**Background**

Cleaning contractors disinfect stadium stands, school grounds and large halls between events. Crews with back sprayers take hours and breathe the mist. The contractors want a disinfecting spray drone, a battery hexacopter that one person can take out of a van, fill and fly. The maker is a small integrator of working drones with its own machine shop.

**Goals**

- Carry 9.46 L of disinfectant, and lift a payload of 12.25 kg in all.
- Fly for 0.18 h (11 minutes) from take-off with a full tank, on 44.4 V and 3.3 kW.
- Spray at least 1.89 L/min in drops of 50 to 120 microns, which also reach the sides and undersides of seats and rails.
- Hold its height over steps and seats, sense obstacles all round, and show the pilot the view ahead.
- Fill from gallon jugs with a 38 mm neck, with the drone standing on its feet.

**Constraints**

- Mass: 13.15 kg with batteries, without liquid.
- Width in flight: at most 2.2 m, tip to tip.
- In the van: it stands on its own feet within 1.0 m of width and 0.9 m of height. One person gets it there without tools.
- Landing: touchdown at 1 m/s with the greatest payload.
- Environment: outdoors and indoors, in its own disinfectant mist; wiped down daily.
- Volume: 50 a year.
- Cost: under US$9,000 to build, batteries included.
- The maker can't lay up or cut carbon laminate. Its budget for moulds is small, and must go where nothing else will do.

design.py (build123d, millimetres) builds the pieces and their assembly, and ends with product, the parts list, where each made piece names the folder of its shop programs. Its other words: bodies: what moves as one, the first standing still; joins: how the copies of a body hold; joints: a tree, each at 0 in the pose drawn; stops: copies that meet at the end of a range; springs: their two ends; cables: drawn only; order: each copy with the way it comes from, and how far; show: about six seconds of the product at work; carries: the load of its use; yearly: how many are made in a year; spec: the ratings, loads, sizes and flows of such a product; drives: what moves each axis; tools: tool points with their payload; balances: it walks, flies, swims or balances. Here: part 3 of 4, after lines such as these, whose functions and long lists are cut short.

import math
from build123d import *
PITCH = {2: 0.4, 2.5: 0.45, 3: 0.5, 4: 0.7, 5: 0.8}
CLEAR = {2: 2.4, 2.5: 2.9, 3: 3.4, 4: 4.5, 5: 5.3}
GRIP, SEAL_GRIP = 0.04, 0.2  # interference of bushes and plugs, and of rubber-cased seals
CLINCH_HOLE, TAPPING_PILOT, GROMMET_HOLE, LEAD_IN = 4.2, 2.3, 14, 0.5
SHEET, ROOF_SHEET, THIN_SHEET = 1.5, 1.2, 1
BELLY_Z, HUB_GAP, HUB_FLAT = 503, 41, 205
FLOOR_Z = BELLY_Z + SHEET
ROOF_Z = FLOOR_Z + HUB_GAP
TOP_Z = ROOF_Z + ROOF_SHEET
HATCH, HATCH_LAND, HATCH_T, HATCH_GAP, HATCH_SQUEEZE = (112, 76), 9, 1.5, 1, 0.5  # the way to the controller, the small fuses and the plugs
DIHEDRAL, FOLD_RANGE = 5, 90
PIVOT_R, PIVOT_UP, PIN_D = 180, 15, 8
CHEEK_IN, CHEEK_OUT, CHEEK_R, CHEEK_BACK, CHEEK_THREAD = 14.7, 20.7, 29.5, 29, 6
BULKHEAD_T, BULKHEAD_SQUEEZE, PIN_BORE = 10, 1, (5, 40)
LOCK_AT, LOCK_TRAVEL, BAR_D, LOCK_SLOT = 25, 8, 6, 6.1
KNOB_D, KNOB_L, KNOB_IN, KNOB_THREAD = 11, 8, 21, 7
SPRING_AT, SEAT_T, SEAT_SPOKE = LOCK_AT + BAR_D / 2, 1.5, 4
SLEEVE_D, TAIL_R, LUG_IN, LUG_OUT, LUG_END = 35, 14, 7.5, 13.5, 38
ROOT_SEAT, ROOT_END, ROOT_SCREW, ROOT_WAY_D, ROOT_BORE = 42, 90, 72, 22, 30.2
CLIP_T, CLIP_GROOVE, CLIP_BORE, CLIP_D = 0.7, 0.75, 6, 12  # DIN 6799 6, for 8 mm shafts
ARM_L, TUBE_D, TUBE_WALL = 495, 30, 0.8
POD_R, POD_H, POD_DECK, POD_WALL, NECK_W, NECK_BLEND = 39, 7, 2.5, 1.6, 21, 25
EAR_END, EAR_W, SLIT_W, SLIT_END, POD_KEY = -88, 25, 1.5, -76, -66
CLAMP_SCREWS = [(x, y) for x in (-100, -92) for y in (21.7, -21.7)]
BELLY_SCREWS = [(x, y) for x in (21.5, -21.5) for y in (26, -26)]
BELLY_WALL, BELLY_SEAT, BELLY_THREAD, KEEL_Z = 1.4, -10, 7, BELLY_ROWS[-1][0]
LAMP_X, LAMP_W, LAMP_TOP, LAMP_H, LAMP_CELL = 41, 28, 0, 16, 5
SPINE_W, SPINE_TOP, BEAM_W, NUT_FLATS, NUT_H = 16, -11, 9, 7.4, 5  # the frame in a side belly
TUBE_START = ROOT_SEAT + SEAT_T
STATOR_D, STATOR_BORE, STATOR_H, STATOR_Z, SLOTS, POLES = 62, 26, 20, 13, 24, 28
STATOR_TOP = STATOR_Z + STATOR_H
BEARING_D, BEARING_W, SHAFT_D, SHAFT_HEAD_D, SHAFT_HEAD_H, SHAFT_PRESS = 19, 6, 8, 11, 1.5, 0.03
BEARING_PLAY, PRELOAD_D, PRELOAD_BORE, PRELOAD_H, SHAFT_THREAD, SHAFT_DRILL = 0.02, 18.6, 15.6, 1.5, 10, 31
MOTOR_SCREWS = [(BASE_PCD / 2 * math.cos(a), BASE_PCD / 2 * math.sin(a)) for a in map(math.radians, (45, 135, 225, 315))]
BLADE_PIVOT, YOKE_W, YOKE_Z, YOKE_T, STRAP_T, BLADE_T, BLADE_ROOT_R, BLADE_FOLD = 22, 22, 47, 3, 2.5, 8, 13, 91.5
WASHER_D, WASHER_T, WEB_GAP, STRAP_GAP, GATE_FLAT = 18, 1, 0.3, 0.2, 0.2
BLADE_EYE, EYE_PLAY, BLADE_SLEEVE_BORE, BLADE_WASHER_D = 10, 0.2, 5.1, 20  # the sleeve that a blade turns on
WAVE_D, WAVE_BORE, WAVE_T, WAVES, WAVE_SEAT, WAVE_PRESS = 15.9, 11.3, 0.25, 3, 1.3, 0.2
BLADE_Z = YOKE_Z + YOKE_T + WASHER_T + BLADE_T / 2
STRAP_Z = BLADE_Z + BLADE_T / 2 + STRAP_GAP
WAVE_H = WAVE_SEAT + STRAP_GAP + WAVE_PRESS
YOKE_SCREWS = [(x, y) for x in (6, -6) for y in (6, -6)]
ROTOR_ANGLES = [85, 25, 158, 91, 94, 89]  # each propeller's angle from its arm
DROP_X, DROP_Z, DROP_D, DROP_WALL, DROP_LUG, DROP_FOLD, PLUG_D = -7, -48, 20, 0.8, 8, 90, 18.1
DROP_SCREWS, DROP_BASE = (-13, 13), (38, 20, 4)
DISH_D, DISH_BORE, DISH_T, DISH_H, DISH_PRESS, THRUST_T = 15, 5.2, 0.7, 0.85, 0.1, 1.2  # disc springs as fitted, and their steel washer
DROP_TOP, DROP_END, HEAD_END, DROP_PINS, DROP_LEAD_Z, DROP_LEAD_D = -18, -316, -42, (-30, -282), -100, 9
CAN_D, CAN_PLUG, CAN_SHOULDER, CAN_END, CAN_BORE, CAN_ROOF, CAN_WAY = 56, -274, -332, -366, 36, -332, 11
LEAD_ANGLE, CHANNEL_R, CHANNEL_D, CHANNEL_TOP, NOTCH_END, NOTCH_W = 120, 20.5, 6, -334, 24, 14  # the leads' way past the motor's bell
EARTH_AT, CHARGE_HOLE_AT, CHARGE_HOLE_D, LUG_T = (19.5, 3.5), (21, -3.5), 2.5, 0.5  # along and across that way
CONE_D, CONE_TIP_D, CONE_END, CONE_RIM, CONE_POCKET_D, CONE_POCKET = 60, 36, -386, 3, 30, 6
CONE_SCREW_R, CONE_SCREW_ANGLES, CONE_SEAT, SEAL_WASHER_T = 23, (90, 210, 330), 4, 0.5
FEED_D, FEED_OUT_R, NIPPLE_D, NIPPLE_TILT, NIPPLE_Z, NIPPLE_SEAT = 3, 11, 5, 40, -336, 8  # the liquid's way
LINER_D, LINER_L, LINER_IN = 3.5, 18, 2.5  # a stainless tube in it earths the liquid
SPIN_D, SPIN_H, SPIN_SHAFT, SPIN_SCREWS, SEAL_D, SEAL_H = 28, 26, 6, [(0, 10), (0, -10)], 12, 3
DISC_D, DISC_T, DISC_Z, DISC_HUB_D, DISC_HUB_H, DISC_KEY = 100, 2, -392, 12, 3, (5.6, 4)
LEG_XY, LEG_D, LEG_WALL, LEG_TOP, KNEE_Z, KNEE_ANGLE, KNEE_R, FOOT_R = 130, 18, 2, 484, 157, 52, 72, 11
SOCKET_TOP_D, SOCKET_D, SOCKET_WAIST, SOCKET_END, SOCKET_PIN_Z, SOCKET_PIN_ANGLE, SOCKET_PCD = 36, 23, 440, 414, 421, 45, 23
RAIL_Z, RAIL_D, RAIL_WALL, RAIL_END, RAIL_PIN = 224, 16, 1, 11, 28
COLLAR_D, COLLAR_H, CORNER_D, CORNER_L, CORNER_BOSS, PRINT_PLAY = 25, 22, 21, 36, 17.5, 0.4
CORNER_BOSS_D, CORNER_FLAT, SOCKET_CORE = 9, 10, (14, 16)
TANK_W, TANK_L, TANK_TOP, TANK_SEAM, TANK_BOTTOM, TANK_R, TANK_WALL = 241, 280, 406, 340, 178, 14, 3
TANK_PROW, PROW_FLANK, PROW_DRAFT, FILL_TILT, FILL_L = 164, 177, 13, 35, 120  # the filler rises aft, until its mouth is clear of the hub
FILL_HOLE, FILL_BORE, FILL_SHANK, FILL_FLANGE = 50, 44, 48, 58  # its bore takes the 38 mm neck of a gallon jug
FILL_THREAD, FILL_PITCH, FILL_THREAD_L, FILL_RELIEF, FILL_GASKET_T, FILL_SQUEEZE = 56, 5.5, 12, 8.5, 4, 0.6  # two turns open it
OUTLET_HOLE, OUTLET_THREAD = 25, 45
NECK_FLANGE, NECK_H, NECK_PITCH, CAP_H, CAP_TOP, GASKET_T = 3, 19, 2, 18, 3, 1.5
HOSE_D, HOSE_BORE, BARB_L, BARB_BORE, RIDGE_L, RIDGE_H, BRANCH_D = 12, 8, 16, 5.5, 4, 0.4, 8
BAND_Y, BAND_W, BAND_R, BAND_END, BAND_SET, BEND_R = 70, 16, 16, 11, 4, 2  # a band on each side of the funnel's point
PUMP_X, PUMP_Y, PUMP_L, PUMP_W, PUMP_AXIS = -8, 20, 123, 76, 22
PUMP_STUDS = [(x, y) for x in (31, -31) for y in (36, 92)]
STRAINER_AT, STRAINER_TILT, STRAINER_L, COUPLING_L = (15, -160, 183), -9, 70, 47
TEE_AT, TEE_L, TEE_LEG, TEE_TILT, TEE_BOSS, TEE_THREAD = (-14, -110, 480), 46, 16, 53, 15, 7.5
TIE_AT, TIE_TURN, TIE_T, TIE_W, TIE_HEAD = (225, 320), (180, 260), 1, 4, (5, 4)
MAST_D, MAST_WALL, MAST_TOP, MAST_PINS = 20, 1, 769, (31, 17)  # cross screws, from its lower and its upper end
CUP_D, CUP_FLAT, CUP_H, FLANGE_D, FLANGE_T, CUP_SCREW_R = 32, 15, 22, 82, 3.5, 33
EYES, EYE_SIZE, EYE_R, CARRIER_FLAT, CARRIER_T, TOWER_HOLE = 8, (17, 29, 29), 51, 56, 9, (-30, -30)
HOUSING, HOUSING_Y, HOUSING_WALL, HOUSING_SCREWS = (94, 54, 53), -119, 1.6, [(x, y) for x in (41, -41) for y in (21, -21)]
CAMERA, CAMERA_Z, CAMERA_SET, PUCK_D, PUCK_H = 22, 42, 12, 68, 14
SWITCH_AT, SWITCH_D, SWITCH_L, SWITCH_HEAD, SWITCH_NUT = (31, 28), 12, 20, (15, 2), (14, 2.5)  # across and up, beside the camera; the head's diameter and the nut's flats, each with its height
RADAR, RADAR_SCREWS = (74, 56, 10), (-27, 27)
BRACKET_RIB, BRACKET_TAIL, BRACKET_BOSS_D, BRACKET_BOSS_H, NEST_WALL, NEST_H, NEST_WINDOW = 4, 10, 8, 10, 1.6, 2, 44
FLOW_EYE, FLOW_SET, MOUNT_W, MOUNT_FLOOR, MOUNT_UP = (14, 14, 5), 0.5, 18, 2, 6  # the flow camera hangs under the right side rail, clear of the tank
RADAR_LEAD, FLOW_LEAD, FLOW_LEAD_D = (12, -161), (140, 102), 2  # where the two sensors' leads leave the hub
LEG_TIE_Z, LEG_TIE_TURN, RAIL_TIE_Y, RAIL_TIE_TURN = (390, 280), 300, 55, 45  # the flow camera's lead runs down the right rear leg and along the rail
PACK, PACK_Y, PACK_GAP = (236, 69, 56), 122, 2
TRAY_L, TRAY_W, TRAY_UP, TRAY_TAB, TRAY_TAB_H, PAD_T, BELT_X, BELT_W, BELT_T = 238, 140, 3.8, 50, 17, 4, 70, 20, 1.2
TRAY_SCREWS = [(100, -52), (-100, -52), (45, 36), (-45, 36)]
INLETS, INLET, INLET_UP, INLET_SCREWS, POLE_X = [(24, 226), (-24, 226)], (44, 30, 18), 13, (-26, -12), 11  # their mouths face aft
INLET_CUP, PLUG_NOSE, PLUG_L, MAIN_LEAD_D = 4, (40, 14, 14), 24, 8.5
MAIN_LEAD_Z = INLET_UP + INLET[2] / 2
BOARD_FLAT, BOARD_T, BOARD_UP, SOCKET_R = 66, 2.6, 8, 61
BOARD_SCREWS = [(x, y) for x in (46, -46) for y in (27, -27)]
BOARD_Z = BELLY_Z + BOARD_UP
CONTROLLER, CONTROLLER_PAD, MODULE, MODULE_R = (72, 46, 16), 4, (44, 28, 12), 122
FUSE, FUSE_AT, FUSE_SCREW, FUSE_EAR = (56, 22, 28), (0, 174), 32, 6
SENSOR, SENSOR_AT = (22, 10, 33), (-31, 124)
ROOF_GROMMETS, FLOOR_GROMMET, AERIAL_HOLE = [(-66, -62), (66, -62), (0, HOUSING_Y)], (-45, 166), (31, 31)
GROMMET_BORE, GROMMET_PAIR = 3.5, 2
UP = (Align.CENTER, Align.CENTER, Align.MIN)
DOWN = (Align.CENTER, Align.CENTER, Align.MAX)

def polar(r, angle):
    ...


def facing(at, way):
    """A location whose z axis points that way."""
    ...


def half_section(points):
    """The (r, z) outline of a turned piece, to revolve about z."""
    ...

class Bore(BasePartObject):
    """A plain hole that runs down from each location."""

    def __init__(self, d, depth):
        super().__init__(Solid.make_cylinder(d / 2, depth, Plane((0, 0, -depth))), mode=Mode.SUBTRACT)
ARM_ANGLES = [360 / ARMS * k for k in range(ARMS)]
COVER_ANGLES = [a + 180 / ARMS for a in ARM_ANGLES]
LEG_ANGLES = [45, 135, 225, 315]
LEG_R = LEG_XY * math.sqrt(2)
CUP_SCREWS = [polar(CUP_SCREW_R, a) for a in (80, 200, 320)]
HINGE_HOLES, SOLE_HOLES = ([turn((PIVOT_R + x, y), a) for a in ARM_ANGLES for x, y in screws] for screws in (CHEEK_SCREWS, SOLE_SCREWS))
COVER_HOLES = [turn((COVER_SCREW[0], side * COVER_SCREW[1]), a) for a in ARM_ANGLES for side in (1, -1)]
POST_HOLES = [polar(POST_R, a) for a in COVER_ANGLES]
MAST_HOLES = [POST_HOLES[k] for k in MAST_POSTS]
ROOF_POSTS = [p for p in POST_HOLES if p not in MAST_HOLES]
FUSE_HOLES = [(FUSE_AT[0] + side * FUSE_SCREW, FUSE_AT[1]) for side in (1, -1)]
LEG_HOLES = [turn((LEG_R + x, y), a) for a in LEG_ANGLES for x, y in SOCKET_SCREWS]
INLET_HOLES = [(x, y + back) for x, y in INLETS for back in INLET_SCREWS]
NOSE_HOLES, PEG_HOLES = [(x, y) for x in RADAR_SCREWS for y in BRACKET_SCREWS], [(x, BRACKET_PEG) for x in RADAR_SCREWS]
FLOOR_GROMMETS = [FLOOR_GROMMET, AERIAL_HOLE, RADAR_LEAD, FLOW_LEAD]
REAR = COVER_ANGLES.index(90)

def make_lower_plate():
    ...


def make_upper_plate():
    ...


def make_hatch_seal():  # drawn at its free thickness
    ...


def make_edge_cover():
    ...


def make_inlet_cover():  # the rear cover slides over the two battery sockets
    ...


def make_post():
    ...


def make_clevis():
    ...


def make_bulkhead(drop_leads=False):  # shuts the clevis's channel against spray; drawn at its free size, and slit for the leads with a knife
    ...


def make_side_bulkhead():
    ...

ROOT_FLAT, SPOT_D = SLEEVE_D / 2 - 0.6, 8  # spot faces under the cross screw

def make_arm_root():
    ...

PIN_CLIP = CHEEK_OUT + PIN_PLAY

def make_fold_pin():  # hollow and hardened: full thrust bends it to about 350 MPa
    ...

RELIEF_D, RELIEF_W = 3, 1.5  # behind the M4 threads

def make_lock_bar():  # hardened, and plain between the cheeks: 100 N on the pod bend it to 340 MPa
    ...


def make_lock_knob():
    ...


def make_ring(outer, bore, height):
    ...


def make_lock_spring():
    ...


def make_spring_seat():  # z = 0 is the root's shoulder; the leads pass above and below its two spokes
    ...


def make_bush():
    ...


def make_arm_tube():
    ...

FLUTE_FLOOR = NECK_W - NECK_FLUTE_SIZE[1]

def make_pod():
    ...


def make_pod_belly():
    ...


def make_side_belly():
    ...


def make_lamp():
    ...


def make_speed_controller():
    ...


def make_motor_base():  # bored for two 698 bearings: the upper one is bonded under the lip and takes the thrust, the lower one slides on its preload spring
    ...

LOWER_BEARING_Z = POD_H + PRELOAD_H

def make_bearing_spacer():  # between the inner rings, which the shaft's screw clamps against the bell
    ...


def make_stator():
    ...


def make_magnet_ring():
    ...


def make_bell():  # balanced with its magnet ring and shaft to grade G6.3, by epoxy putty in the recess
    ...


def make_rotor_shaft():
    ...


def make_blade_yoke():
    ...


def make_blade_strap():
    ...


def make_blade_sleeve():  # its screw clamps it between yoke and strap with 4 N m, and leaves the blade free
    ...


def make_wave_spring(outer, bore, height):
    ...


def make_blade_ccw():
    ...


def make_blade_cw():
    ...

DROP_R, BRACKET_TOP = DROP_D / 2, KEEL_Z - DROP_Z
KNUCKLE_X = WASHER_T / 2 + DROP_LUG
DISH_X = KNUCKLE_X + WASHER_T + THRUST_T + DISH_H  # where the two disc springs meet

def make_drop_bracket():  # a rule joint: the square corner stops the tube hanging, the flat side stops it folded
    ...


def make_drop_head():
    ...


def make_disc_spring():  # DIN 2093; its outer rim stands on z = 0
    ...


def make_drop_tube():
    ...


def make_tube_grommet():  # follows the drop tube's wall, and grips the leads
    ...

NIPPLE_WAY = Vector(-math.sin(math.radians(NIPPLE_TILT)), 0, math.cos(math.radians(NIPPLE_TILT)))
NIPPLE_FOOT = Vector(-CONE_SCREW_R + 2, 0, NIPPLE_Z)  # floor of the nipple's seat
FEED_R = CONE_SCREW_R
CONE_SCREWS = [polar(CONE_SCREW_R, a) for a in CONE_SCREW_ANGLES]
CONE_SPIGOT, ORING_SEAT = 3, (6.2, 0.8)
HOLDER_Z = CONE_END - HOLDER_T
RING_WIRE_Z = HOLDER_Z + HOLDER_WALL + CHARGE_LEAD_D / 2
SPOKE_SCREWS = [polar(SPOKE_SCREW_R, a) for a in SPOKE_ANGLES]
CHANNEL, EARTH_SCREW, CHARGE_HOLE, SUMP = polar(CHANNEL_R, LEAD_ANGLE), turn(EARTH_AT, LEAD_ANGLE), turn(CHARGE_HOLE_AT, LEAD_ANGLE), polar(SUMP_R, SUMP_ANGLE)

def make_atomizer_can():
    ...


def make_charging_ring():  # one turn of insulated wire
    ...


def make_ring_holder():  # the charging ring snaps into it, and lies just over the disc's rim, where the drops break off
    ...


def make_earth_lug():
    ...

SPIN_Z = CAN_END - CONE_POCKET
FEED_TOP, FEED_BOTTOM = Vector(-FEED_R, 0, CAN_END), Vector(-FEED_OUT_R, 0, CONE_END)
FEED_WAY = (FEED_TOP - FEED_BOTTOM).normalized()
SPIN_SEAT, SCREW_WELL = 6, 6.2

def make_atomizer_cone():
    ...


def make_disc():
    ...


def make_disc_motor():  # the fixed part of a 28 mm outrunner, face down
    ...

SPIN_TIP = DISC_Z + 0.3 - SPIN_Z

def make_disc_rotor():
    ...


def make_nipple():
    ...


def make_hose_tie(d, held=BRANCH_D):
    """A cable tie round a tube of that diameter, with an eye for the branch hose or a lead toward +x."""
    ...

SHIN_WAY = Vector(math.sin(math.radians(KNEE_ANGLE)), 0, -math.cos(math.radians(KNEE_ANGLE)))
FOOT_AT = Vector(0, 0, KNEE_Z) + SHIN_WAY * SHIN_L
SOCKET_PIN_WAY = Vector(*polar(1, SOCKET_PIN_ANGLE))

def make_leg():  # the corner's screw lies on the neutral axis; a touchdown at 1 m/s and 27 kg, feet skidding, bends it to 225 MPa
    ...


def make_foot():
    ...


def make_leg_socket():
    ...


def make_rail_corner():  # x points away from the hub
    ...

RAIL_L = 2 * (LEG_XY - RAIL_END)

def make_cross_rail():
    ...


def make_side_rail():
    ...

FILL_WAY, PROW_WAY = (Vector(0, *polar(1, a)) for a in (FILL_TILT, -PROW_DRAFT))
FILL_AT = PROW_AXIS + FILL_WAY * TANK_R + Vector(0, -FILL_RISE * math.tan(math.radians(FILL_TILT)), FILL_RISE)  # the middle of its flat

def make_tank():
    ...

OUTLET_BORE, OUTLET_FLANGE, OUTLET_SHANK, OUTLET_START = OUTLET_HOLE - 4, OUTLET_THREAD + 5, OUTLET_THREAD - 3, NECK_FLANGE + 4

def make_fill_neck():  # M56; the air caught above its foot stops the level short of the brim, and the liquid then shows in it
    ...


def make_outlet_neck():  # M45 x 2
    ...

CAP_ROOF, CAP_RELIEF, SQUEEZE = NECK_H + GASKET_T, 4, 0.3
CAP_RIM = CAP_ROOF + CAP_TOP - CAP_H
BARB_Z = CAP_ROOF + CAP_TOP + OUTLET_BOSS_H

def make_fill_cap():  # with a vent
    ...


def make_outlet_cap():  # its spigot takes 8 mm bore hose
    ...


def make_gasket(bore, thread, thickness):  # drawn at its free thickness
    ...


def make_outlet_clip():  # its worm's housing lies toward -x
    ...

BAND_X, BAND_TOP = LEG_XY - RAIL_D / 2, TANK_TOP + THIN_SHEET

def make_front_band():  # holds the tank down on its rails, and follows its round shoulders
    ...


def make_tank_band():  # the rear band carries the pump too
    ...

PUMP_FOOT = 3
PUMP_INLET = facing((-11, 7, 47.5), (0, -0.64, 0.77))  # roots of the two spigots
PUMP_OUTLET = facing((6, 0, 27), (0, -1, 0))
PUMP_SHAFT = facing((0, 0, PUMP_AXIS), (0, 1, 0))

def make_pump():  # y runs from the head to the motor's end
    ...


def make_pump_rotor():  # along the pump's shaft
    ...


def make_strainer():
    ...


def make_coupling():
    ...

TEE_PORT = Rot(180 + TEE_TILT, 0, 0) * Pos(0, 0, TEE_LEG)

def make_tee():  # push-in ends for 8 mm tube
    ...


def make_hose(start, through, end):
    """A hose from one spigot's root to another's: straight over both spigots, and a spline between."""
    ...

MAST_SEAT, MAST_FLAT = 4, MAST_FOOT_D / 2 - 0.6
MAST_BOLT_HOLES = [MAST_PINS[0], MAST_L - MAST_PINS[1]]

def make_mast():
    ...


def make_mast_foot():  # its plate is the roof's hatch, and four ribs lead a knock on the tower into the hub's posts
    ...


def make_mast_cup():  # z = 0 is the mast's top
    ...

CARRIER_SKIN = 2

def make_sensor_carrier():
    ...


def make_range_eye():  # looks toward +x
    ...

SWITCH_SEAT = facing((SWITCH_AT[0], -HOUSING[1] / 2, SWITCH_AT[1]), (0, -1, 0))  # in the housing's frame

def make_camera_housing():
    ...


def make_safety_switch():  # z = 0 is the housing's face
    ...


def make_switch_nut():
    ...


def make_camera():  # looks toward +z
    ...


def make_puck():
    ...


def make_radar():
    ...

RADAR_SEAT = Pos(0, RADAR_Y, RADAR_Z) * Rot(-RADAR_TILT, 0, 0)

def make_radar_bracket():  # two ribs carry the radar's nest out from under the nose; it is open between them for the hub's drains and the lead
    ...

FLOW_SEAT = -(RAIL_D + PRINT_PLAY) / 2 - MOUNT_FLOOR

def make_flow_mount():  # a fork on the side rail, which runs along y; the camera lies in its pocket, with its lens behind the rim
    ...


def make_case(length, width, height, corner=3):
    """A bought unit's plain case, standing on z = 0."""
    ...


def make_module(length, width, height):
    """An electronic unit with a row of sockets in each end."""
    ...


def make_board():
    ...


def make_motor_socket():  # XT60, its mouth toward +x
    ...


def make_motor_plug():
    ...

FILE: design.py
def make_fuse_holder():  # the sockets' inner poles go onto two studs under its cover, which lies open once the rear cover is off
    with BuildPart() as holder:
        add(make_case(*FUSE))
        chamfer(holder.edges().group_by(Axis.Z)[-1], 1.5)
        with BuildSketch():
            SlotCenterToCenter(2 * FUSE_SCREW, 8)
            with GridLocations(2 * FUSE_SCREW, 0, 2, 1):
                Circle(1.5, mode=Mode.SUBTRACT)
        extrude(amount=FUSE_EAR)
    return holder.part


def make_battery_socket():  # two 12 mm contacts; its mouth is at y = 0, and its two bosses stand on z = 0
    with BuildPart() as socket:
        with Locations((0, 0, INLET_UP)):
            Box(*INLET, align=(Align.CENTER, Align.MAX, Align.MIN))
        chamfer(socket.edges().filter_by(Axis.Y).group_by(Axis.Z)[-1], 1)
        with Locations((0, 0, MAIN_LEAD_Z)):
            Box(*PLUG_NOSE, align=(Align.CENTER, Align.MAX, Align.CENTER), mode=Mode.SUBTRACT)
        with Locations(*[facing((side * POLE_X, -INLET[1], MAIN_LEAD_Z), (0, -1, 0)) for side in (1, -1)]):  # solder cups
            Cylinder(MAIN_LEAD_D / 2, INLET_CUP, align=UP)
        with Locations(*[facing((0, y, 0), (0, 0, -1)) for y in INLET_SCREWS]):
            Cylinder(4, INLET_UP, align=DOWN)
            Bore(3, 6)
    return socket.part


def make_battery_plug():
    with BuildPart() as plug:
        Box(INLET[0], PLUG_L, INLET[2], align=(Align.CENTER, Align.MIN, Align.CENTER))
        chamfer(plug.edges().filter_by(Axis.Y).group_by(Axis.Z)[-1], 1)
        Box(PLUG_NOSE[0] + GRIP, PLUG_NOSE[1], PLUG_NOSE[2] + GRIP, align=(Align.CENTER, Align.MAX, Align.CENTER))
    return plug.part


def make_current_sensor():  # the minus lead passes through it along y
    with BuildPart() as sensor:
        add(make_case(*SENSOR, 2))
        with Locations(facing((0, 0, MAIN_LEAD_Z), (0, 1, 0))):
            Cylinder(MAIN_LEAD_D / 2 + 1, SENSOR[1], mode=Mode.SUBTRACT)
    return sensor.part


def tray_floor():
    with BuildSketch() as floor:
        RectangleRounded(TRAY_L, TRAY_W, 6)
        with Locations(*TRAY_SCREWS):
            Circle(CLEAR[3] / 2, mode=Mode.SUBTRACT)
        RectangleRounded(2 * BELT_X - BELT_W - 44, TRAY_W - 20, 8, mode=Mode.SUBTRACT)
        with Locations(*[(s * (TRAY_L / 2 - 22), 8) for s in (1, -1)]):
            RectangleRounded(28, TRAY_W - 36, 8, mode=Mode.SUBTRACT)
    return floor.sketch


def make_battery_tray():
    with BuildPart() as tray:
        extrude(tray_floor(), THIN_SHEET)
        for angle, edge in ((0, TRAY_L / 2), (90, TRAY_W / 2), (180, TRAY_L / 2), (270, TRAY_W / 2)):
            with BuildSketch(Plane.XZ.rotated((0, 0, angle))):
                for inset, mode in ((0, Mode.ADD), (THIN_SHEET, Mode.SUBTRACT)):
                    with Locations((edge + 1 + BEND_R + THIN_SHEET - inset, inset)):
                        RectangleRounded(40, 60, BEND_R + THIN_SHEET - inset, align=(Align.MAX, Align.MIN), mode=mode)
                with Locations((edge, 0)):
                    Rectangle(10, TRAY_TAB_H, align=Align.MIN, mode=Mode.INTERSECT)
            extrude(amount=TRAY_TAB / 2, both=True)
    return tray.part


def make_battery_pad():
    return make_case(BELT_W + 4, TRAY_W - 4, PAD_T)


def make_pack():
    with BuildPart() as pack:
        Box(*PACK, align=UP)
        fillet(pack.edges().filter_by(Axis.X), 3)
    return pack.part


def make_belt():  # z = 0 is the tray's underside
    height = THIN_SHEET + PAD_T + PACK[2]
    with BuildPart() as belt:
        with BuildSketch(Plane.YZ):
            with Locations((0, height / 2)):
                RectangleRounded(TRAY_W + 2 * BELT_T, height + 2 * BELT_T, 2)
                Rectangle(TRAY_W, height, mode=Mode.SUBTRACT)
        extrude(amount=BELT_W / 2, both=True)
    return belt.part


def make_grommet(leads):  # z = 0 is the plate's underside; its membrane grips each lead
    r = GROMMET_HOLE / 2
    with BuildPart() as grommet:
        revolve(half_section([(0, 0), (r - 1.5, 0), (r - 1.5, -1.5), (r, -1.5), (r + 0.8, -0.5), (r + 0.8, 0), (r, 0), (r, SHEET), (r + 1.5, SHEET),
                              (r + 1.5, SHEET + 1.5), (0, SHEET + 1.5)]), Axis.Z)
        with Locations(*[(x, y, SHEET + 1.5) for x, y in leads]):
            Bore(GROMMET_BORE, SHEET + 1.5)
    return grommet.part


# ---------------------------------------------------------------- standard parts

def make_screw(d, length, head_d, head_h, dome):
    with BuildPart() as screw:
        crown = [(head_d / 2, 0.15 * head_h), (0.45 * head_d, 0.45 * head_h), (0.36 * head_d, 0.75 * head_h),
                 (0.22 * head_d, head_h)] if dome else [(head_d / 2, 0.9 * head_h), (0.45 * head_d, head_h)]
        revolve(half_section([(0, -length), (0.38 * d, -length), (d / 2, 0.12 * d - length), (d / 2, 0), (head_d / 2, 0), *crown, (0, head_h)]), Axis.Z)
        with BuildSketch(Plane.XY.offset(head_h)):
            RegularPolygon((0.33 if dome else 0.41) * d, 6, major_radius=False)
        extrude(amount=-0.55 * head_h, mode=Mode.SUBTRACT)
    return screw.part


def make_button_screw(d, length):  # ISO 7380
    return make_screw(d, length, 1.9 * d, 0.55 * d, True)


def make_cap_screw(d, length):  # ISO 4762
    return make_screw(d, length, {2: 3.8, 2.5: 4.5, 3: 5.5, 5: 8.5}[d], d, False)


def make_tapping_screw():
    return make_screw(2.9, 9.5, 5.5, 2.4, True)


def make_lock_nut(d):  # ISO 10511
    flats, hexagon, height = {3: (5.5, 2.4, 4), 4: (7, 3.2, 5), 5: (8, 4.7, 6.2)}[d]
    with BuildPart() as nut:
        with BuildSketch():
            RegularPolygon(flats / 2, 6, major_radius=False)
        extrude(amount=hexagon)
        Cylinder(0.46 * flats, height, align=UP)
        Cylinder(d / 2, height, align=UP, mode=Mode.SUBTRACT)
    return nut.part


def make_clip():  # DIN 6799
    with BuildPart() as clip:
        with BuildSketch():
            Circle(CLIP_D / 2)
            Circle(CLIP_BORE / 2, mode=Mode.SUBTRACT)
            Rectangle(CLIP_D, 0.85 * CLIP_BORE, align=(Align.MIN, Align.CENTER), mode=Mode.SUBTRACT)
        extrude(amount=CLIP_T)
    return clip.part


def make_bearing_ring(inner):
    with BuildPart() as ring:
        add(make_ring(11.5, SHAFT_D, BEARING_W) if inner else make_ring(BEARING_D, 11.9, BEARING_W))
        with Locations((0, 0, BEARING_W / 2)):
            Torus(7, 1.62 if inner else 1.6, mode=Mode.SUBTRACT if inner else Mode.ADD)
    return ring.part


def make_insert(d, length):
    with BuildPart() as insert:
        Cylinder((d + 1) / 2, length, align=DOWN)
        Bore(d, length)
    return insert.part


def make_stud():
    with BuildPart() as stud:
        Cylinder(1.5, 10, align=UP)
    return stud.part


# ---------------------------------------------------------------- places

ALONG_X, ALONG_Y = Rot(0, 90, 0), Rot(-90, 0, 0)  # turn a piece's z axis onto +x, +y
FLIP = Rot(180, 0, 0)
HINGES = [Rot(0, 0, a) * Pos(PIVOT_R, 0, FLOOR_Z + PIVOT_UP) for a in ARM_ANGLES]
ROOTS = [hinge * Rot(0, -DIHEDRAL, 0) for hinge in HINGES]
PODS = [root * Pos(ARM_L, 0, 0) for root in ROOTS]
ROTORS = [pod * Rot(0, 0, a) for pod, a in zip(PODS, ROTOR_ANGLES)]
BLADES = [rotor * Rot(0, 0, a) * Pos(BLADE_PIVOT, 0, 0) for rotor in ROTORS for a in (0, 180)]
SIDE_ARMS, PLAIN_ARMS = (0, 3), (1, 2, 4, 5)
DROPS = [PODS[k] * Pos(DROP_X, 0, DROP_Z) for k in SIDE_ARMS]
ARM_TIES = [ROOTS[k] * Pos(x, 0, 0) * Rot(a - 180, 0, 0) * ALONG_X for k, a in zip(SIDE_ARMS, TIE_TURN) for x in TIE_AT]
DROP_TIES = [drop * Pos(0, 0, DROP_PINS[1] + 40) * Rot(0, 0, a) for drop, a in zip(DROPS, (90, -90))]  # the hose runs behind the tube
LEGS = [Rot(0, 0, a) * Pos(LEG_R, 0, 0) for a in LEG_ANGLES]

RAIL_BOLTS = [Rot(0, 0, a) * Pos(LEG_XY, s * (LEG_XY - RAIL_PIN), RAIL_Z) * ALONG_X for a in (0, 90, 180, 270) for s in (1, -1)]
BAND_BOLTS = [facing((s * LEG_XY, y, RAIL_Z), (s, 0, 0)) for s in (1, -1) for y in (-BAND_Y, BAND_Y)]
FLOW_MOUNT = Pos(LEG_XY, 0, RAIL_Z)
LEG_TIES = [Pos(LEG_XY, LEG_XY, z) * Rot(0, 0, LEG_TIE_TURN) * FLIP for z in LEG_TIE_Z]  # their heads point away from the tank
RAIL_TIE = FLOW_MOUNT * Pos(0, RAIL_TIE_Y, 0) * ALONG_Y * FLIP * Rot(0, 0, RAIL_TIE_TURN)
SOCKET_BOLTS = [leg * facing((0, 0, SOCKET_PIN_Z), SOCKET_PIN_WAY) for leg in LEGS]
FILLER, OUTLET = facing(FILL_AT, FILL_WAY), Pos(0, 0, TANK_BOTTOM) * FLIP
BULKHEADS = [hinge * Plane.YZ.offset(-CHEEK_BACK).location for hinge in HINGES]
PUMP, TEE = Pos(PUMP_X, PUMP_Y, BAND_TOP), Pos(*TEE_AT)
STRAINER = Pos(*STRAINER_AT) * Rot(0, STRAINER_TILT, 0)
COUPLING = STRAINER * Pos(0, 0, STRAINER_L)
HOSES = [  # from, by way of, to
    (OUTLET * Pos(0, 0, BARB_Z), [(2, -13, 101), (9, -58, 90), (18, -122, 106), (21, -152, 135)], STRAINER * FLIP),
    (COUPLING * Pos(0, 0, COUPLING_L), [(-18, -160, 355), (-32, -151, 413), (-35, -105, 460), (-29, -42, 482)], PUMP * PUMP_INLET),
    (PUMP * PUMP_OUTLET, [(-8, -40, 439)], TEE * TEE_PORT)]
CUP = Pos(0, 0, MAST_TOP)
CARRIER = CUP * Pos(0, 0, FLANGE_T)
EYE_PLACES = [CARRIER * Rot(0, 0, 360 / EYES * k) * Pos(EYE_R, 0, 0) for k in range(EYES)]
NOSE = Pos(0, HOUSING_Y, TOP_Z)
TRAY = Pos(0, PACK_Y, TOP_Z + TRAY_UP)
PACKS = [TRAY * Pos(0, s * (PACK[1] + PACK_GAP) / 2, THIN_SHEET + PAD_T) for s in (-1, 1)]
BOARD_TOP = BOARD_Z + BOARD_T
OUTPUTS = [Rot(0, 0, a) * Pos(SOCKET_R, 0, BOARD_TOP) for a in ARM_ANGLES]
BAYS = [Rot(0, 0, a) * Pos(MODULE_R, 0, FLOOR_Z) for a in COVER_ANGLES]
COVERS = [Rot(0, 0, a) * Pos(0, 0, FLOOR_Z) for a in COVER_ANGLES]
HOUSING_LEADS = [polar(GROMMET_PAIR + 0.3, a) for a in (210, 330, 90)]

if __name__ == "__main__":
    m3x6, m3x8, m3x25 = (make_button_screw(3, n) for n in (6, 8, 25))
    m3x40, nut3, nut5, tapping = make_cap_screw(3, 40), make_lock_nut(3), make_lock_nut(5), make_tapping_screw()
    bearing_in, bearing_out = make_bearing_ring(True), make_bearing_ring(False)
    module, cone = make_module(*MODULE), make_atomizer_cone()

    def copies(piece, places):
        return [place * piece for place in places]

    def within(frames, *spots):
        return [frame * spot for frame in frames for spot in spots]

    def holes(points, z, place=Pos()):
        return [Pos(x, y, z) * place for x, y in points]

    BEARING_SEATS = within(PODS, Pos(0, 0, LOWER_BEARING_Z), Pos(0, 0, STATOR_TOP - BEARING_W))
    ROOT_BOLTS = within(ROOTS, Pos(ROOT_SCREW, 0, 0) * ALONG_Y)
    DROP_BOLTS = within(DROPS, *[Pos(0, 0, z) * ALONG_X for z in DROP_PINS])
    CORNER_BOLTS = within(LEGS, Pos(0, 0, RAIL_Z) * ALONG_Y)
    MAST_BOLTS = [Pos(0, 0, TOP_Z + MAST_SEAT + z) * ALONG_X for z in MAST_BOLT_HOLES]

    assembly = Compound(children=[
        Pos(0, 0, BELLY_Z) * make_lower_plate(),  # Lower plate-1
        Pos(0, 0, ROOF_Z) * make_upper_plate(),  # Upper plate-1
        *copies(make_edge_cover(), COVERS[:REAR] + COVERS[REAR + 1:]),  # Edge cover
        COVERS[REAR] * make_inlet_cover(),  # Inlet cover-1
        *copies(tapping, holes(COVER_HOLES, BELLY_Z, FLIP)),  # Cover screw
        *copies(make_post(), holes(POST_HOLES, FLOOR_Z)),  # Post
        *copies(m3x6, holes(SOLE_HOLES + POST_HOLES, BELLY_Z, FLIP)),  # Lower screw
        *copies(m3x6, holes(HINGE_HOLES + ROOF_POSTS, TOP_Z)),  # Upper screw
        *copies(make_clevis(), HINGES),  # Clevis
        *copies(make_bulkhead(), [BULKHEADS[k] for k in PLAIN_ARMS]),  # Bulkhead
        *copies(make_side_bulkhead(), [BULKHEADS[SIDE_ARMS[0]], BULKHEADS[SIDE_ARMS[1]] * Pos(0, 0, BULKHEAD_T) * Rot(0, 180, 0)]),  # Side bulkhead
        *copies(make_fold_pin(), within(HINGES, ALONG_Y)),  # Fold pin
        *copies(make_clip(), within(HINGES, ALONG_Y * Pos(0, 0, PIN_CLIP))),  # Pin clip
        *copies(make_arm_root(), ROOTS),  # Arm root
        *copies(make_bush(), within(ROOTS, *[facing((0, s * LUG_OUT, 0), (0, s, 0)) for s in (1, -1)])),  # Bush
        *copies(make_lock_bar(), within(ROOTS, Pos(LOCK_AT, 0, 0) * ALONG_Y)),  # Lock bar
        *copies(make_lock_knob(), within(ROOTS, *[facing((LOCK_AT, s * KNOB_IN, 0), (0, s, 0)) for s in (1, -1)])),  # Lock knob
        *copies(make_lock_spring(), within(ROOTS, Pos(SPRING_AT, 0, 0) * ALONG_X)),  # Lock spring
        *copies(make_spring_seat(), within(ROOTS, Pos(ROOT_SEAT, 0, 0) * ALONG_X)),  # Spring seat
        *copies(make_arm_tube(), within(ROOTS, Pos(TUBE_START, 0, 0) * ALONG_X * Rot(0, 0, 90))),  # Arm tube
        *copies(m3x40, within(ROOT_BOLTS, Pos(0, 0, ROOT_FLAT))),  # Root screw
        *copies(nut3, within(ROOT_BOLTS, FLIP * Pos(0, 0, ROOT_FLAT))),  # Root nut
        *copies(make_pod(), PODS),  # Pod
        *copies(make_cap_screw(3, 14), within(PODS, *holes(CLAMP_SCREWS, POD_H))),  # Clamp screw
        *copies(m3x6, within(PODS, facing((POD_KEY, FLUTE_FLOOR, 0), (0, 1, 0)))),  # Key screw
        *copies(make_pod_belly(), [PODS[k] for k in PLAIN_ARMS]),  # Pod belly
        *copies(make_side_belly(), [PODS[k] for k in SIDE_ARMS]),  # Side belly
        *copies(m3x8, within(PODS, *holes(BELLY_SCREWS, BELLY_SEAT, FLIP))),  # Belly screw
        *copies(make_lamp(), within(PODS, Pos(LAMP_X, 0, LAMP_TOP))),  # Lamp
        *copies(make_speed_controller(), within(PODS, Pos(0, 0, POD_H - POD_DECK))),  # Speed controller
        *copies(make_motor_base(), PODS),  # Motor base
        *copies(m3x8, within(PODS, *holes(MOTOR_SCREWS, POD_H - POD_DECK, FLIP))),  # Motor screw
        *copies(make_stator(), within(PODS, Pos(0, 0, STATOR_Z))),  # Stator
        *copies(bearing_out, BEARING_SEATS),  # Bearing outer ring
        *copies(bearing_in, BEARING_SEATS),  # Bearing inner ring
        *copies(make_bearing_spacer(), within(PODS, Pos(0, 0, LOWER_BEARING_Z + BEARING_W))),  # Bearing spacer
        *copies(make_wave_spring(PRELOAD_D, PRELOAD_BORE, PRELOAD_H + WAVE_PRESS), within(PODS, Pos(0, 0, POD_H))),  # Preload spring
        *copies(make_bell(), ROTORS),  # Bell
        *copies(make_magnet_ring(), within(ROTORS, Pos(0, 0, STATOR_Z))),  # Magnet ring
        *copies(make_rotor_shaft(), ROTORS),  # Rotor shaft
        *copies(make_ring(10, CLEAR[5], WASHER_T), within(PODS, Pos(0, 0, LOWER_BEARING_Z) * FLIP)),  # Shaft washer
        *copies(make_button_screw(5, 10), within(PODS, Pos(0, 0, LOWER_BEARING_Z - WASHER_T) * FLIP)),  # Shaft screw
        *copies(make_blade_yoke(), ROTORS),  # Blade yoke
        *copies(make_blade_strap(), within(ROTORS, Pos(0, 0, STRAP_Z))),  # Blade strap
        *copies(make_cap_screw(3, 25), within(ROTORS, *holes(YOKE_SCREWS, STRAP_Z + STRAP_T))),  # Yoke screw
        *copies(make_blade_ccw(), within([b for k, b in enumerate(BLADES) if k % 4 < 2], Pos(0, 0, BLADE_Z))),  # Blade CCW
        *copies(make_blade_cw(), within([b for k, b in enumerate(BLADES) if k % 4 > 1], Pos(0, 0, BLADE_Z))),  # Blade CW
        *copies(make_blade_sleeve(), within(BLADES, Pos(0, 0, YOKE_Z + YOKE_T))),  # Blade sleeve
        *copies(make_ring(BLADE_WASHER_D, BLADE_EYE + EYE_PLAY, WASHER_T), within(BLADES, Pos(0, 0, YOKE_Z + YOKE_T))),  # Blade washer
        *copies(make_wave_spring(WAVE_D, WAVE_BORE, WAVE_H), within(BLADES, Pos(0, 0, STRAP_Z - WAVE_H))),  # Wave spring
        *copies(make_button_screw(5, 22), within(BLADES, Pos(0, 0, STRAP_Z + STRAP_T))),  # Blade screw
        *copies(nut5, within(BLADES, Pos(0, 0, YOKE_Z) * FLIP)),  # Blade nut
        *copies(make_lock_nut(4), within(DROPS, *[Pos(x, 0, SPINE_TOP - NUT_H - DROP_Z) for x in DROP_SCREWS])),  # Bracket nut
        *copies(make_drop_bracket(), DROPS),  # Drop bracket
        *copies(make_button_screw(4, 14), within(DROPS, *[Pos(x, 0, BRACKET_TOP - DROP_BASE[2]) * FLIP for x in DROP_SCREWS])),  # Bracket screw
        *copies(make_ring(WASHER_D, CLEAR[5], WASHER_T), within(DROPS, *[ALONG_X * Pos(0, 0, x) for x in (-WASHER_T / 2, KNUCKLE_X)])),  # Drop washer
        *copies(make_ring(DISH_D, CLEAR[5], THRUST_T), within(DROPS, ALONG_X * Pos(0, 0, KNUCKLE_X + WASHER_T))),  # Thrust washer
        *copies(make_disc_spring(), within(DROPS, *[facing((DISH_X, 0, 0), (s, 0, 0)) for s in (-1, 1)])),  # Disc spring
        *copies(make_cap_screw(5, 30), within(DROPS, ALONG_X * Pos(0, 0, DISH_X + DISH_H))),  # Drop pivot
        *copies(nut5, within(DROPS, ALONG_X * FLIP * Pos(0, 0, KNUCKLE_X))),  # Pivot nut
        *copies(make_drop_head(), DROPS),  # Drop head
        *copies(make_drop_tube(), within(DROPS, Pos(0, 0, DROP_END))),  # Drop tube
        *copies(make_tube_grommet(), [drop * Pos(0, 0, DROP_LEAD_Z) * Rot(180 * i, 0, 0) for i, drop in enumerate(DROPS)]),  # Tube grommet
        *copies(m3x25, within(DROP_BOLTS, Pos(0, 0, DROP_R))),  # Drop screw
        *copies(nut3, within(DROP_BOLTS, FLIP * Pos(0, 0, DROP_R))),  # Drop nut
        *copies(make_atomizer_can(), DROPS),  # Atomizer can
        *copies(make_charging_ring(), within(DROPS, Pos(0, 0, RING_WIRE_Z))),  # Charging ring
        *copies(make_ring_holder(), DROPS),  # Ring holder
        *copies(make_button_screw(2.5, 6), within(DROPS, *holes(SPOKE_SCREWS, HOLDER_Z, FLIP))),  # Holder screw
        *copies(make_earth_lug(), within(DROPS, Pos(*EARTH_SCREW, SPIN_Z) * Rot(0, 0, LEAD_ANGLE))),  # Earth lug
        *copies(make_button_screw(2.5, 5), within(DROPS, Pos(*EARTH_SCREW, SPIN_Z + LUG_T))),  # Earth screw
        *copies(make_ring(LINER_D + GRIP, FEED_D, LINER_L), within(DROPS, facing(FEED_TOP - FEED_WAY * LINER_IN, -FEED_WAY))),  # Feed liner
        DROPS[0] * cone,  # Red cone-1
        DROPS[1] * cone,  # Purple cone-1
        *copies(make_cap_screw(3, 10), within(DROPS, *holes(CONE_SCREWS, CAN_END - CONE_SEAT, FLIP))),  # Cone screw
        *copies(make_ring(6, 4, ORING_SEAT[1] + 0.2), within(DROPS, Pos(-FEED_R, 0, CAN_END - 0.1))),  # Feed seal
        *copies(make_nipple(), within(DROPS, facing(NIPPLE_FOOT, NIPPLE_WAY))),  # Nipple
        *copies(make_disc_motor(), within(DROPS, Pos(0, 0, SPIN_Z))),  # Disc motor
        *copies(make_disc_rotor(), within(DROPS, Pos(0, 0, SPIN_Z))),  # Disc rotor
        *copies(make_ring(6, 3, SEAL_WASHER_T), within(DROPS, *holes(SPIN_SCREWS, SPIN_Z - SPIN_SEAT, FLIP))),  # Sealing washer
        *copies(make_cap_screw(3, 10), within(DROPS, *holes(SPIN_SCREWS, SPIN_Z - SPIN_SEAT - SEAL_WASHER_T, FLIP))),  # Disc motor screw
        *copies(make_ring(SEAL_D + SEAL_GRIP, SPIN_SHAFT, SEAL_H), within(DROPS, Pos(0, 0, CONE_END))),  # Shaft seal
        *copies(make_disc(), within(DROPS, Pos(0, 0, DISC_Z))),  # Disc
        *copies(make_ring(8, 2.7, 0.8), within(DROPS, Pos(0, 0, DISC_Z - 0.8))),  # Disc washer
        *copies(make_button_screw(2.5, 6), within(DROPS, Pos(0, 0, DISC_Z - 0.8) * FLIP)),  # Disc screw
        *copies(make_hose_tie(TUBE_D), ARM_TIES),  # Arm tie
        *copies(make_hose_tie(DROP_D), DROP_TIES),  # Drop tie
        *copies(make_leg_socket(), LEGS),  # Leg socket
        *copies(make_insert(4, 6), holes(LEG_HOLES, BELLY_Z)),  # Socket insert
        *copies(make_button_screw(4, 8), holes(LEG_HOLES, FLOOR_Z)),  # Socket screw
        *copies(make_leg(), LEGS),  # Leg
        *copies(make_foot(), within(LEGS, facing(FOOT_AT, SHIN_WAY))),  # Foot
        *copies(make_rail_corner(), within(LEGS, Pos(0, 0, RAIL_Z))),  # Rail corner
        *copies(make_cross_rail(), [Pos(-RAIL_L / 2, y, RAIL_Z) * ALONG_X * Rot(0, 0, 90) for y in (-LEG_XY, LEG_XY)]),  # Cross rail
        *copies(make_side_rail(), [Pos(x, -RAIL_L / 2, RAIL_Z) * ALONG_Y for x in (LEG_XY, -LEG_XY)]),  # Side rail
        *copies(m3x25, within(RAIL_BOLTS, Pos(0, 0, CORNER_FLAT))),  # Rail screw
        *copies(nut3, within(RAIL_BOLTS, FLIP * Pos(0, 0, CORNER_FLAT))),  # Rail nut
        *copies(make_button_screw(3, 30), within(SOCKET_BOLTS, Pos(0, 0, SOCKET_D / 2))),  # Leg screw
        *copies(nut3, within(SOCKET_BOLTS, FLIP * Pos(0, 0, SOCKET_D / 2))),  # Leg nut
        *copies(m3x40, within(CORNER_BOLTS, Pos(0, 0, CORNER_BOSS))),  # Corner screw
        *copies(nut3, within(CORNER_BOLTS, FLIP * Pos(0, 0, CORNER_BOSS))),  # Corner nut
        Pos() * make_tank(),  # Tank-1
        FILLER * make_fill_neck(),  # Fill neck-1
        FILLER * Pos(0, 0, FILL_L - FILL_SQUEEZE / 2) * make_gasket(FILL_BORE, FILL_THREAD, FILL_GASKET_T + FILL_SQUEEZE),  # Fill gasket-1
        FILLER * Pos(0, 0, FILL_L + FILL_GASKET_T - CAP_ROOF) * make_fill_cap(),  # Fill cap-1
        OUTLET * make_outlet_neck(),  # Outlet neck-1
        OUTLET * Pos(0, 0, NECK_H - SQUEEZE / 2) * make_gasket(OUTLET_BORE, OUTLET_THREAD, GASKET_T + SQUEEZE),  # Outlet gasket-1
        OUTLET * make_outlet_cap(),  # Outlet cap-1
        Pos(0, BAND_Y, 0) * make_tank_band(),  # Tank band-1
        Pos(0, -BAND_Y, 0) * make_front_band(),  # Front band-1
        *copies(make_button_screw(3, 22), within(BAND_BOLTS, Pos(0, 0, RAIL_D / 2))),  # Band screw
        *copies(nut3, within(BAND_BOLTS, FLIP * Pos(0, 0, RAIL_D / 2 + THIN_SHEET))),  # Band nut
        *copies(make_stud(), within([PUMP], *holes(PUMP_STUDS, -THIN_SHEET))),  # Pump stud
        PUMP * make_pump(),  # Pump-1
        PUMP * PUMP_SHAFT * make_pump_rotor(),  # Pump rotor-1
        *copies(nut3, within([PUMP], *holes(PUMP_STUDS, PUMP_FOOT))),  # Pump nut
        STRAINER * make_strainer(),  # Strainer-1
        COUPLING * make_coupling(),  # Coupling-1
        TEE * make_tee(),  # Tee-1
        TEE * Pos(0, 0, TEE_BOSS) * make_ring(7, 3.2, BELLY_Z - TEE_AT[2] - TEE_BOSS),  # Tee spacer-1
        Pos(*TEE_AT[:2], FLOOR_Z) * make_button_screw(3, 16),  # Tee screw-1
        Pos() * make_hose(*HOSES[0]),  # Outlet hose-1
        Pos() * make_hose(*HOSES[1]),  # Suction hose-1
        Pos() * make_hose(*HOSES[2]),  # Pressure hose-1
        *copies(make_ring(HOSE_D + 1.6, HOSE_D, 6), [end * Pos(0, 0, 5) for start, _, finish in HOSES for end in (start, finish)][1:]),  # Hose clip
        HOSES[0][0] * Pos(0, 0, 5) * make_outlet_clip(),  # Outlet clip-1
        Pos(0, 0, TOP_Z - HATCH_SQUEEZE / 2) * make_hatch_seal(),  # Hatch seal-1
        Pos(0, 0, TOP_Z) * make_mast_foot(),  # Mast foot-1
        *copies(make_button_screw(3, 10), holes(MAST_HOLES, TOP_Z + MAST_SEAT)),  # Foot screw
        Pos(0, 0, TOP_Z + MAST_SEAT) * make_mast(),  # Mast-1
        CUP * make_mast_cup(),  # Mast cup-1
        MAST_BOLTS[0] * Pos(0, 0, MAST_FLAT) * make_button_screw(3, 30),  # Mast screw-1
        MAST_BOLTS[1] * Pos(0, 0, CUP_FLAT) * make_button_screw(3, 35),  # Cup screw-1
        *copies(nut3, [bolt * FLIP * Pos(0, 0, r) for bolt, r in zip(MAST_BOLTS, (MAST_FLAT, CUP_FLAT))]),  # Mast nut
        CARRIER * make_sensor_carrier(),  # Sensor carrier-1
        *copies(tapping, within([CUP], *holes(CUP_SCREWS, 0, FLIP))),  # Carrier screw
        *copies(make_range_eye(), within(EYE_PLACES, Pos(0, 0, CARRIER_T))),  # Range eye
        *copies(make_cap_screw(2, 14), within(EYE_PLACES, FLIP)),  # Eye screw
        CARRIER * Pos(0, 0, CARRIER_SKIN) * make_case(40, 40, 12, 10),  # Sensor hub-1
        NOSE * make_camera_housing(),  # Camera housing-1
        *copies(tapping, within([NOSE], *holes(HOUSING_SCREWS, -ROOF_SHEET, FLIP))),  # Housing screw
        NOSE * Pos(0, CAMERA_SET - HOUSING[1] / 2, CAMERA_Z) * Rot(90, 0, 0) * make_camera(),  # Camera-1
        NOSE * SWITCH_SEAT * make_safety_switch(),  # Safety switch-1
        NOSE * SWITCH_SEAT * Pos(0, 0, -HOUSING_WALL - SWITCH_NUT[1]) * make_switch_nut(),  # Switch nut-1
        NOSE * Pos(0, 0, HOUSING[2]) * make_puck(),  # Satellite receiver-1
        Pos() * make_radar_bracket(),  # Radar bracket-1
        *copies(tapping, holes(NOSE_HOLES, FLOOR_Z)),  # Nose screw
        RADAR_SEAT * make_radar(),  # Radar-1
        *copies(make_button_screw(3, 16), [RADAR_SEAT * Pos(x, 0, BRACKET_BOSS_H) for x in RADAR_SCREWS]),  # Radar screw
        FLOW_MOUNT * make_flow_mount(),  # Flow mount-1
        FLOW_MOUNT * ALONG_X * Pos(0, 0, CORNER_FLAT) * m3x25,  # Mount screw-1
        FLOW_MOUNT * ALONG_X * FLIP * Pos(0, 0, CORNER_FLAT) * nut3,  # Mount nut-1
        FLOW_MOUNT * Pos(0, 0, FLOW_SEAT) * FLIP * make_case(*FLOW_EYE),  # Flow camera-1
        *copies(make_hose_tie(LEG_D, FLOW_LEAD_D), LEG_TIES),  # Leg tie
        RAIL_TIE * make_hose_tie(RAIL_D, FLOW_LEAD_D),  # Rail tie-1
        *copies(make_ring(CLINCH_HOLE, 3, BOARD_UP), holes(BOARD_SCREWS, BELLY_Z)),  # Board standoff
        Pos(0, 0, BOARD_Z) * make_board(),  # Power board-1
        *copies(m3x6, holes(BOARD_SCREWS, BOARD_TOP)),  # Board screw
        *copies(make_motor_socket(), OUTPUTS),  # Motor socket
        *copies(make_motor_plug(), OUTPUTS),  # Motor plug
        Pos(0, 0, BOARD_TOP) * make_case(CONTROLLER[0] - 8, CONTROLLER[1] - 8, CONTROLLER_PAD),  # Damping pad-1
        Pos(0, 0, BOARD_TOP + CONTROLLER_PAD) * make_module(*CONTROLLER),  # Flight controller-1
        BAYS[0] * module,  # Radio-1
        BAYS[1] * module,  # Charging supply-1
        BAYS[2] * module,  # Power module-1
        *copies(module, [BAYS[5], BAYS[3]]),  # Disc driver
        *copies(make_grommet([(GROMMET_PAIR, 0), (-GROMMET_PAIR, 0)]), holes(ROOF_GROMMETS[:2], ROOF_Z)),  # Roof grommet
        Pos(*ROOF_GROMMETS[2], ROOF_Z) * make_grommet(HOUSING_LEADS),  # Housing grommet-1
        *copies(make_grommet([(0, 0)]), holes(FLOOR_GROMMETS, BELLY_Z)),  # Grommet
        Pos(*SENSOR_AT, FLOOR_Z) * make_current_sensor(),  # Current sensor-1
        Pos(*FUSE_AT, FLOOR_Z) * make_fuse_holder(),  # Main fuse-1
        *copies(m3x6, holes(FUSE_HOLES, BELLY_Z, FLIP)),  # Fuse screw

        *copies(make_battery_socket(), holes(INLETS, FLOOR_Z)),  # Battery socket
        *copies(m3x6, holes(INLET_HOLES, BELLY_Z, FLIP)),  # Inlet screw
        *copies(make_battery_plug(), holes(INLETS, FLOOR_Z + MAIN_LEAD_Z)),  # Battery plug
        *copies(make_ring(CLINCH_HOLE, 3, ROOF_SHEET + TRAY_UP), within([TRAY], *holes(TRAY_SCREWS, -ROOF_SHEET - TRAY_UP))),  # Tray standoff
        TRAY * make_battery_tray(),  # Battery tray-1
        *copies(m3x6, within([TRAY], *holes(TRAY_SCREWS, THIN_SHEET))),  # Tray screw
        *copies(make_battery_pad(), [TRAY * Pos(x, 0, THIN_SHEET) for x in (BELT_X, -BELT_X)]),  # Battery pad
        *copies(make_pack(), PACKS),  # Battery
        *copies(make_belt(), [TRAY * Pos(x, 0, 0) for x in (BELT_X, -BELT_X)]),  # Battery belt
    ])


# ---------------------------------------------------------------- product

def made(name, material, finish, **more):
    return {name: {"folder": name.lower().replace(" ", "_"), "material": material, "finish": finish, **more}}


def unit(name, what, material, finish, grams, **more):
    return {name: {"bought": what, "material": material, "finish": finish, "grams": grams, **more}}


def standard(what, *names, **more):
    return {name: {"bought": what, **more} for name in names}


def stainless(what, *names):
    return standard(what, *names, finish=BRIGHT)


def thread(d, start, end, male=False, pitch=None):
    return {"male": male, "d": d, "pitch": pitch or PITCH[d], "from": list(start), "to": list(end)}


ALU, ALU_SHEET, STEEL = "aluminium 6061-T6", "aluminium 5052-H32", "stainless steel 420"
BLACK, BLACK_PLASTIC, BLUE, WHITE, BRIGHT = "#18181a anodised", "#1b1b1d plastic", "#3aa3ea plastic", "#e4e1da plastic", "stainless steel"
DISC_MOTOR, PUMP_UNIT = "brushless outrunner motor 2826, 400 rpm/V, 44 V 120 W, IP55", "brushless motor with driver and diaphragm pump head, 44 V 60 W, 5 L/min, IP67"
ROTOR_MOTOR = "frameless outrunner motor 6220, 24 slots, 28 poles, 180 rpm/V, 44 V, 30 A steady and 60 A peak, coated, with a thermistor"
MAIN_PLUG = "of the QS12 kind, two 12 mm contacts, 250 A steady and 500 A for 30 s"
SWITCH_UNIT = "sealed latching push-button switch M12 with nut, IP67"

PIECES = {
    **made("Lower plate", ALU, "#c9c6bf anodised"), **made("Upper plate", ALU, BLACK), **made("Edge cover", "PA12", BLUE), **made("Post", ALU, "#b02028 anodised"),
    **made("Inlet cover", "PA12", BLUE), **made("Hatch seal", "foam", "black rubber"), **made("Bulkhead", "foam", "black rubber"), **made("Side bulkhead", "foam", "black rubber"),
    **made("Spring seat", "PA12", BLACK_PLASTIC), **made("Blade sleeve", ALU, "#4a4640 anodised"), **made("Ring holder", "PA12", BLACK_PLASTIC),
    **made("Clevis", ALU, BLACK), **made("Arm root", ALU, BLACK), **made("Fold pin", STEEL, BRIGHT), **made("Lock spring", "stainless steel 304", BRIGHT),
    **made("Lock bar", STEEL, BRIGHT, threads=[thread(4, (0, 0, s * (KNOB_IN + KNOB_THREAD)), (0, 0, s * (KNOB_IN + RELIEF_W)), True) for s in (1, -1)]),
    **made("Lock knob", ALU, "#b02028 anodised", threads=[thread(4, (0, 0, 0), (0, 0, KNOB_L))]),
    **made("Arm tube", ALU, "#262422 anodised"), **made("Pod", ALU, BLACK), **made("Pod belly", "PA12", BLACK_PLASTIC), **made("Side belly", "PA12", BLACK_PLASTIC),
    **made("Motor base", ALU, BLACK), **made("Bearing spacer", ALU, "aluminium"), **made("Bell", ALU, BLACK), **made("Rotor shaft", STEEL, BRIGHT),
    **made("Blade yoke", ALU, BLACK), **made("Blade strap", ALU, BLACK), **made("Blade CCW", "PA6-GF30", "#2b2927 plastic"),
    **made("Blade CW", "PA6-GF30", "#2b2927 plastic"),
    **made("Drop bracket", ALU, BLACK), **made("Drop head", ALU, BLACK), **made("Drop tube", ALU, "#262422 anodised"),
    **made("Atomizer can", "acetal (POM)", BLACK_PLASTIC),
    **made("Red cone", ALU, "#9a2226 anodised", folder="atomizer_cone"), **made("Purple cone", ALU, "#7a2c7c anodised", folder="atomizer_cone"),
    **made("Disc", "acetal (POM)", BLACK_PLASTIC),
    **made("Leg socket", "PA12", BLACK_PLASTIC), **made("Leg", ALU, BLACK), **made("Rail corner", "PA12", BLACK_PLASTIC),
    **made("Cross rail", ALU, BLACK), **made("Side rail", ALU, BLACK),
    **made("Tank", "HDPE", BLACK_PLASTIC), **made("Tank band", ALU_SHEET, BLACK), **made("Front band", ALU_SHEET, BLACK),
    **made("Fill neck", "HDPE", BLACK_PLASTIC, threads=[thread(FILL_THREAD, (0, 0, FILL_L), (0, 0, FILL_L - FILL_THREAD_L), True, FILL_PITCH)]),
    **made("Fill cap", "PP", BLACK_PLASTIC, threads=[thread(FILL_THREAD, (0, 0, CAP_RIM), (0, 0, CAP_ROOF - FILL_RELIEF), False, FILL_PITCH)]),
    **made("Outlet neck", "HDPE", WHITE, threads=[thread(OUTLET_THREAD, (0, 0, NECK_H), (0, 0, OUTLET_START), True, NECK_PITCH)]),
    **made("Outlet cap", "PP", WHITE, threads=[thread(OUTLET_THREAD, (0, 0, CAP_RIM), (0, 0, CAP_ROOF - CAP_RELIEF), False, NECK_PITCH)]),
    **made("Mast foot", "PA12", BLACK_PLASTIC), **made("Mast", ALU, "#5c5c5e anodised"), **made("Mast cup", "PA12", BLUE),
    **made("Sensor carrier", "PA12", "#d9d04a plastic"), **made("Radar bracket", "PA12", "#8f8d88 plastic"), **made("Flow mount", "PA12", BLACK_PLASTIC),
    **made("Camera housing", "PA12", "#26262a plastic"), **made("Power board", "FR4", "black plastic"),
    **made("Battery tray", ALU_SHEET, BLACK), **made("Battery pad", "foam", "black rubber"),
    **unit("Stator", ROTOR_MOTOR, "electrical steel M270-35A", "copper", 207),
    **unit("Magnet ring", ROTOR_MOTOR, "mild steel S235", "nickel", 94),
    **unit("Speed controller", "potted sensorless motor controller, 44 V 80 A, with a 12 V output for a lamp", ALU, BLACK, 48),
    **unit("Lamp", "sealed LED navigation lamp 12 V 1 W", "PC", "#e6e2d6 plastic", 6),
    **unit("Bush", "flanged polymer plain bush 8 x 10 x 7", "acetal (POM)", "#d8d2b0 plastic", 0.5),
    **unit("Disc motor", DISC_MOTOR, ALU, BLACK, 30, threads=[thread(3, (0, y, 0), (0, y, 5)) for _, y in SPIN_SCREWS]),
    **unit("Disc rotor", DISC_MOTOR, "stainless steel 304", BRIGHT, 22, threads=[thread(2.5, (0, 0, SPIN_TIP), (0, 0, SPIN_TIP + 7))]),
    **unit("Shaft seal", "radial shaft seal 6 x 12 x 3, FKM", "rubber FKM", "black rubber", 0.5),
    **unit("Feed seal", "flat sealing ring 4 x 6 x 1, FKM", "rubber FKM", "black rubber", 0.1),
    **unit("Sealing washer", "sealing washer 3 x 6 x 0.5, PTFE", "PTFE", WHITE, 0.05),
    **unit("Tube grommet", "rubber grommet for a 9 mm hole, its membrane pierced for the leads", "rubber EPDM", "black rubber", 0.2),
    **unit("Charging ring", "silicone high-voltage wire 2 mm, 10 kV, its end sealed", "silicone", "black rubber", 1),
    **unit("Nipple", "M5 hose nipple with anti-drip check valve and sealing thread", "PP", BLACK_PLASTIC, 1,
           threads=[thread(NIPPLE_D, (0, 0, 3), (0, 0, NIPPLE_SEAT + 1), True)]),
    **unit("Wave spring", "single-turn wave spring 11.3 x 15.9, 2.3 high when free, 44 N at 1.5", "stainless spring steel 301", BRIGHT, 0.2, flexible=True),
    **unit("Preload spring", "bearing preload wave spring 15.6 x 18.6, 3 high when free, 30 N at 1.5", "stainless spring steel 301", BRIGHT, 0.2, flexible=True),
    **unit("Disc spring", "disc spring DIN 2093 15 x 5.2 x 0.7, 1.25 high when free, 750 N at 0.85", "stainless spring steel 301", BRIGHT, 0.9, flexible=True),
    **unit("Thrust washer", "large washer ISO 7093 M5", "stainless steel 316", BRIGHT, 1.5),
    **unit("Earth lug", "tinned solder lug for M2.5", "copper", "tin", 0.1), **unit("Feed liner", "capillary tube 3.5 x 3 x 18", "stainless steel 316", BRIGHT, 0.4),
    **unit("Blade washer", "nylon washer 10.2 x 20 x 1", "PA6", BLACK_PLASTIC, 0.3), **unit("Drop washer", "large nylon washer 5.3 x 18 x 1", "PA6", BLACK_PLASTIC, 0.3),
    **unit("Disc washer", "large washer ISO 7093 M2.5", "stainless steel 316", BRIGHT, 0.3),
    **unit("Arm tie", "cable tie with hose eye, 4 x 150", "PA6", BLACK_PLASTIC, 0.7, flexible=True),
    **unit("Drop tie", "cable tie with hose eye, 4 x 120", "PA6", BLACK_PLASTIC, 0.5, flexible=True),
    **unit("Leg tie", "cable tie with lead eye, 4 x 120", "PA6", BLACK_PLASTIC, 0.5, flexible=True),
    **unit("Rail tie", "cable tie with lead eye, 4 x 120", "PA6", BLACK_PLASTIC, 0.5, flexible=True),
    **unit("Foot", "rubber ball ferrule for 18 mm tube", "rubber EPDM", "black rubber", 4),
    **unit("Fill gasket", "flat gasket 44 x 54 x 4.6, EPDM", "rubber EPDM", "black rubber", 4),
    **unit("Outlet gasket", "flat gasket 21 x 43, EPDM", "rubber EPDM", "black rubber", 2.3),
    **unit("Pump", PUMP_UNIT, "PA6-GF30", "#2a2c28 plastic", 280), **unit("Pump rotor", PUMP_UNIT, "stainless steel 304", BRIGHT, 110),
    **unit("Strainer", "in-line strainer, 80 mesh, 8 mm", "PP", "#4a4c52 plastic", 12),
    **unit("Coupling", "quick coupling with shut-off valve, 8 mm", "PP", "#d5d7da plastic", 12),
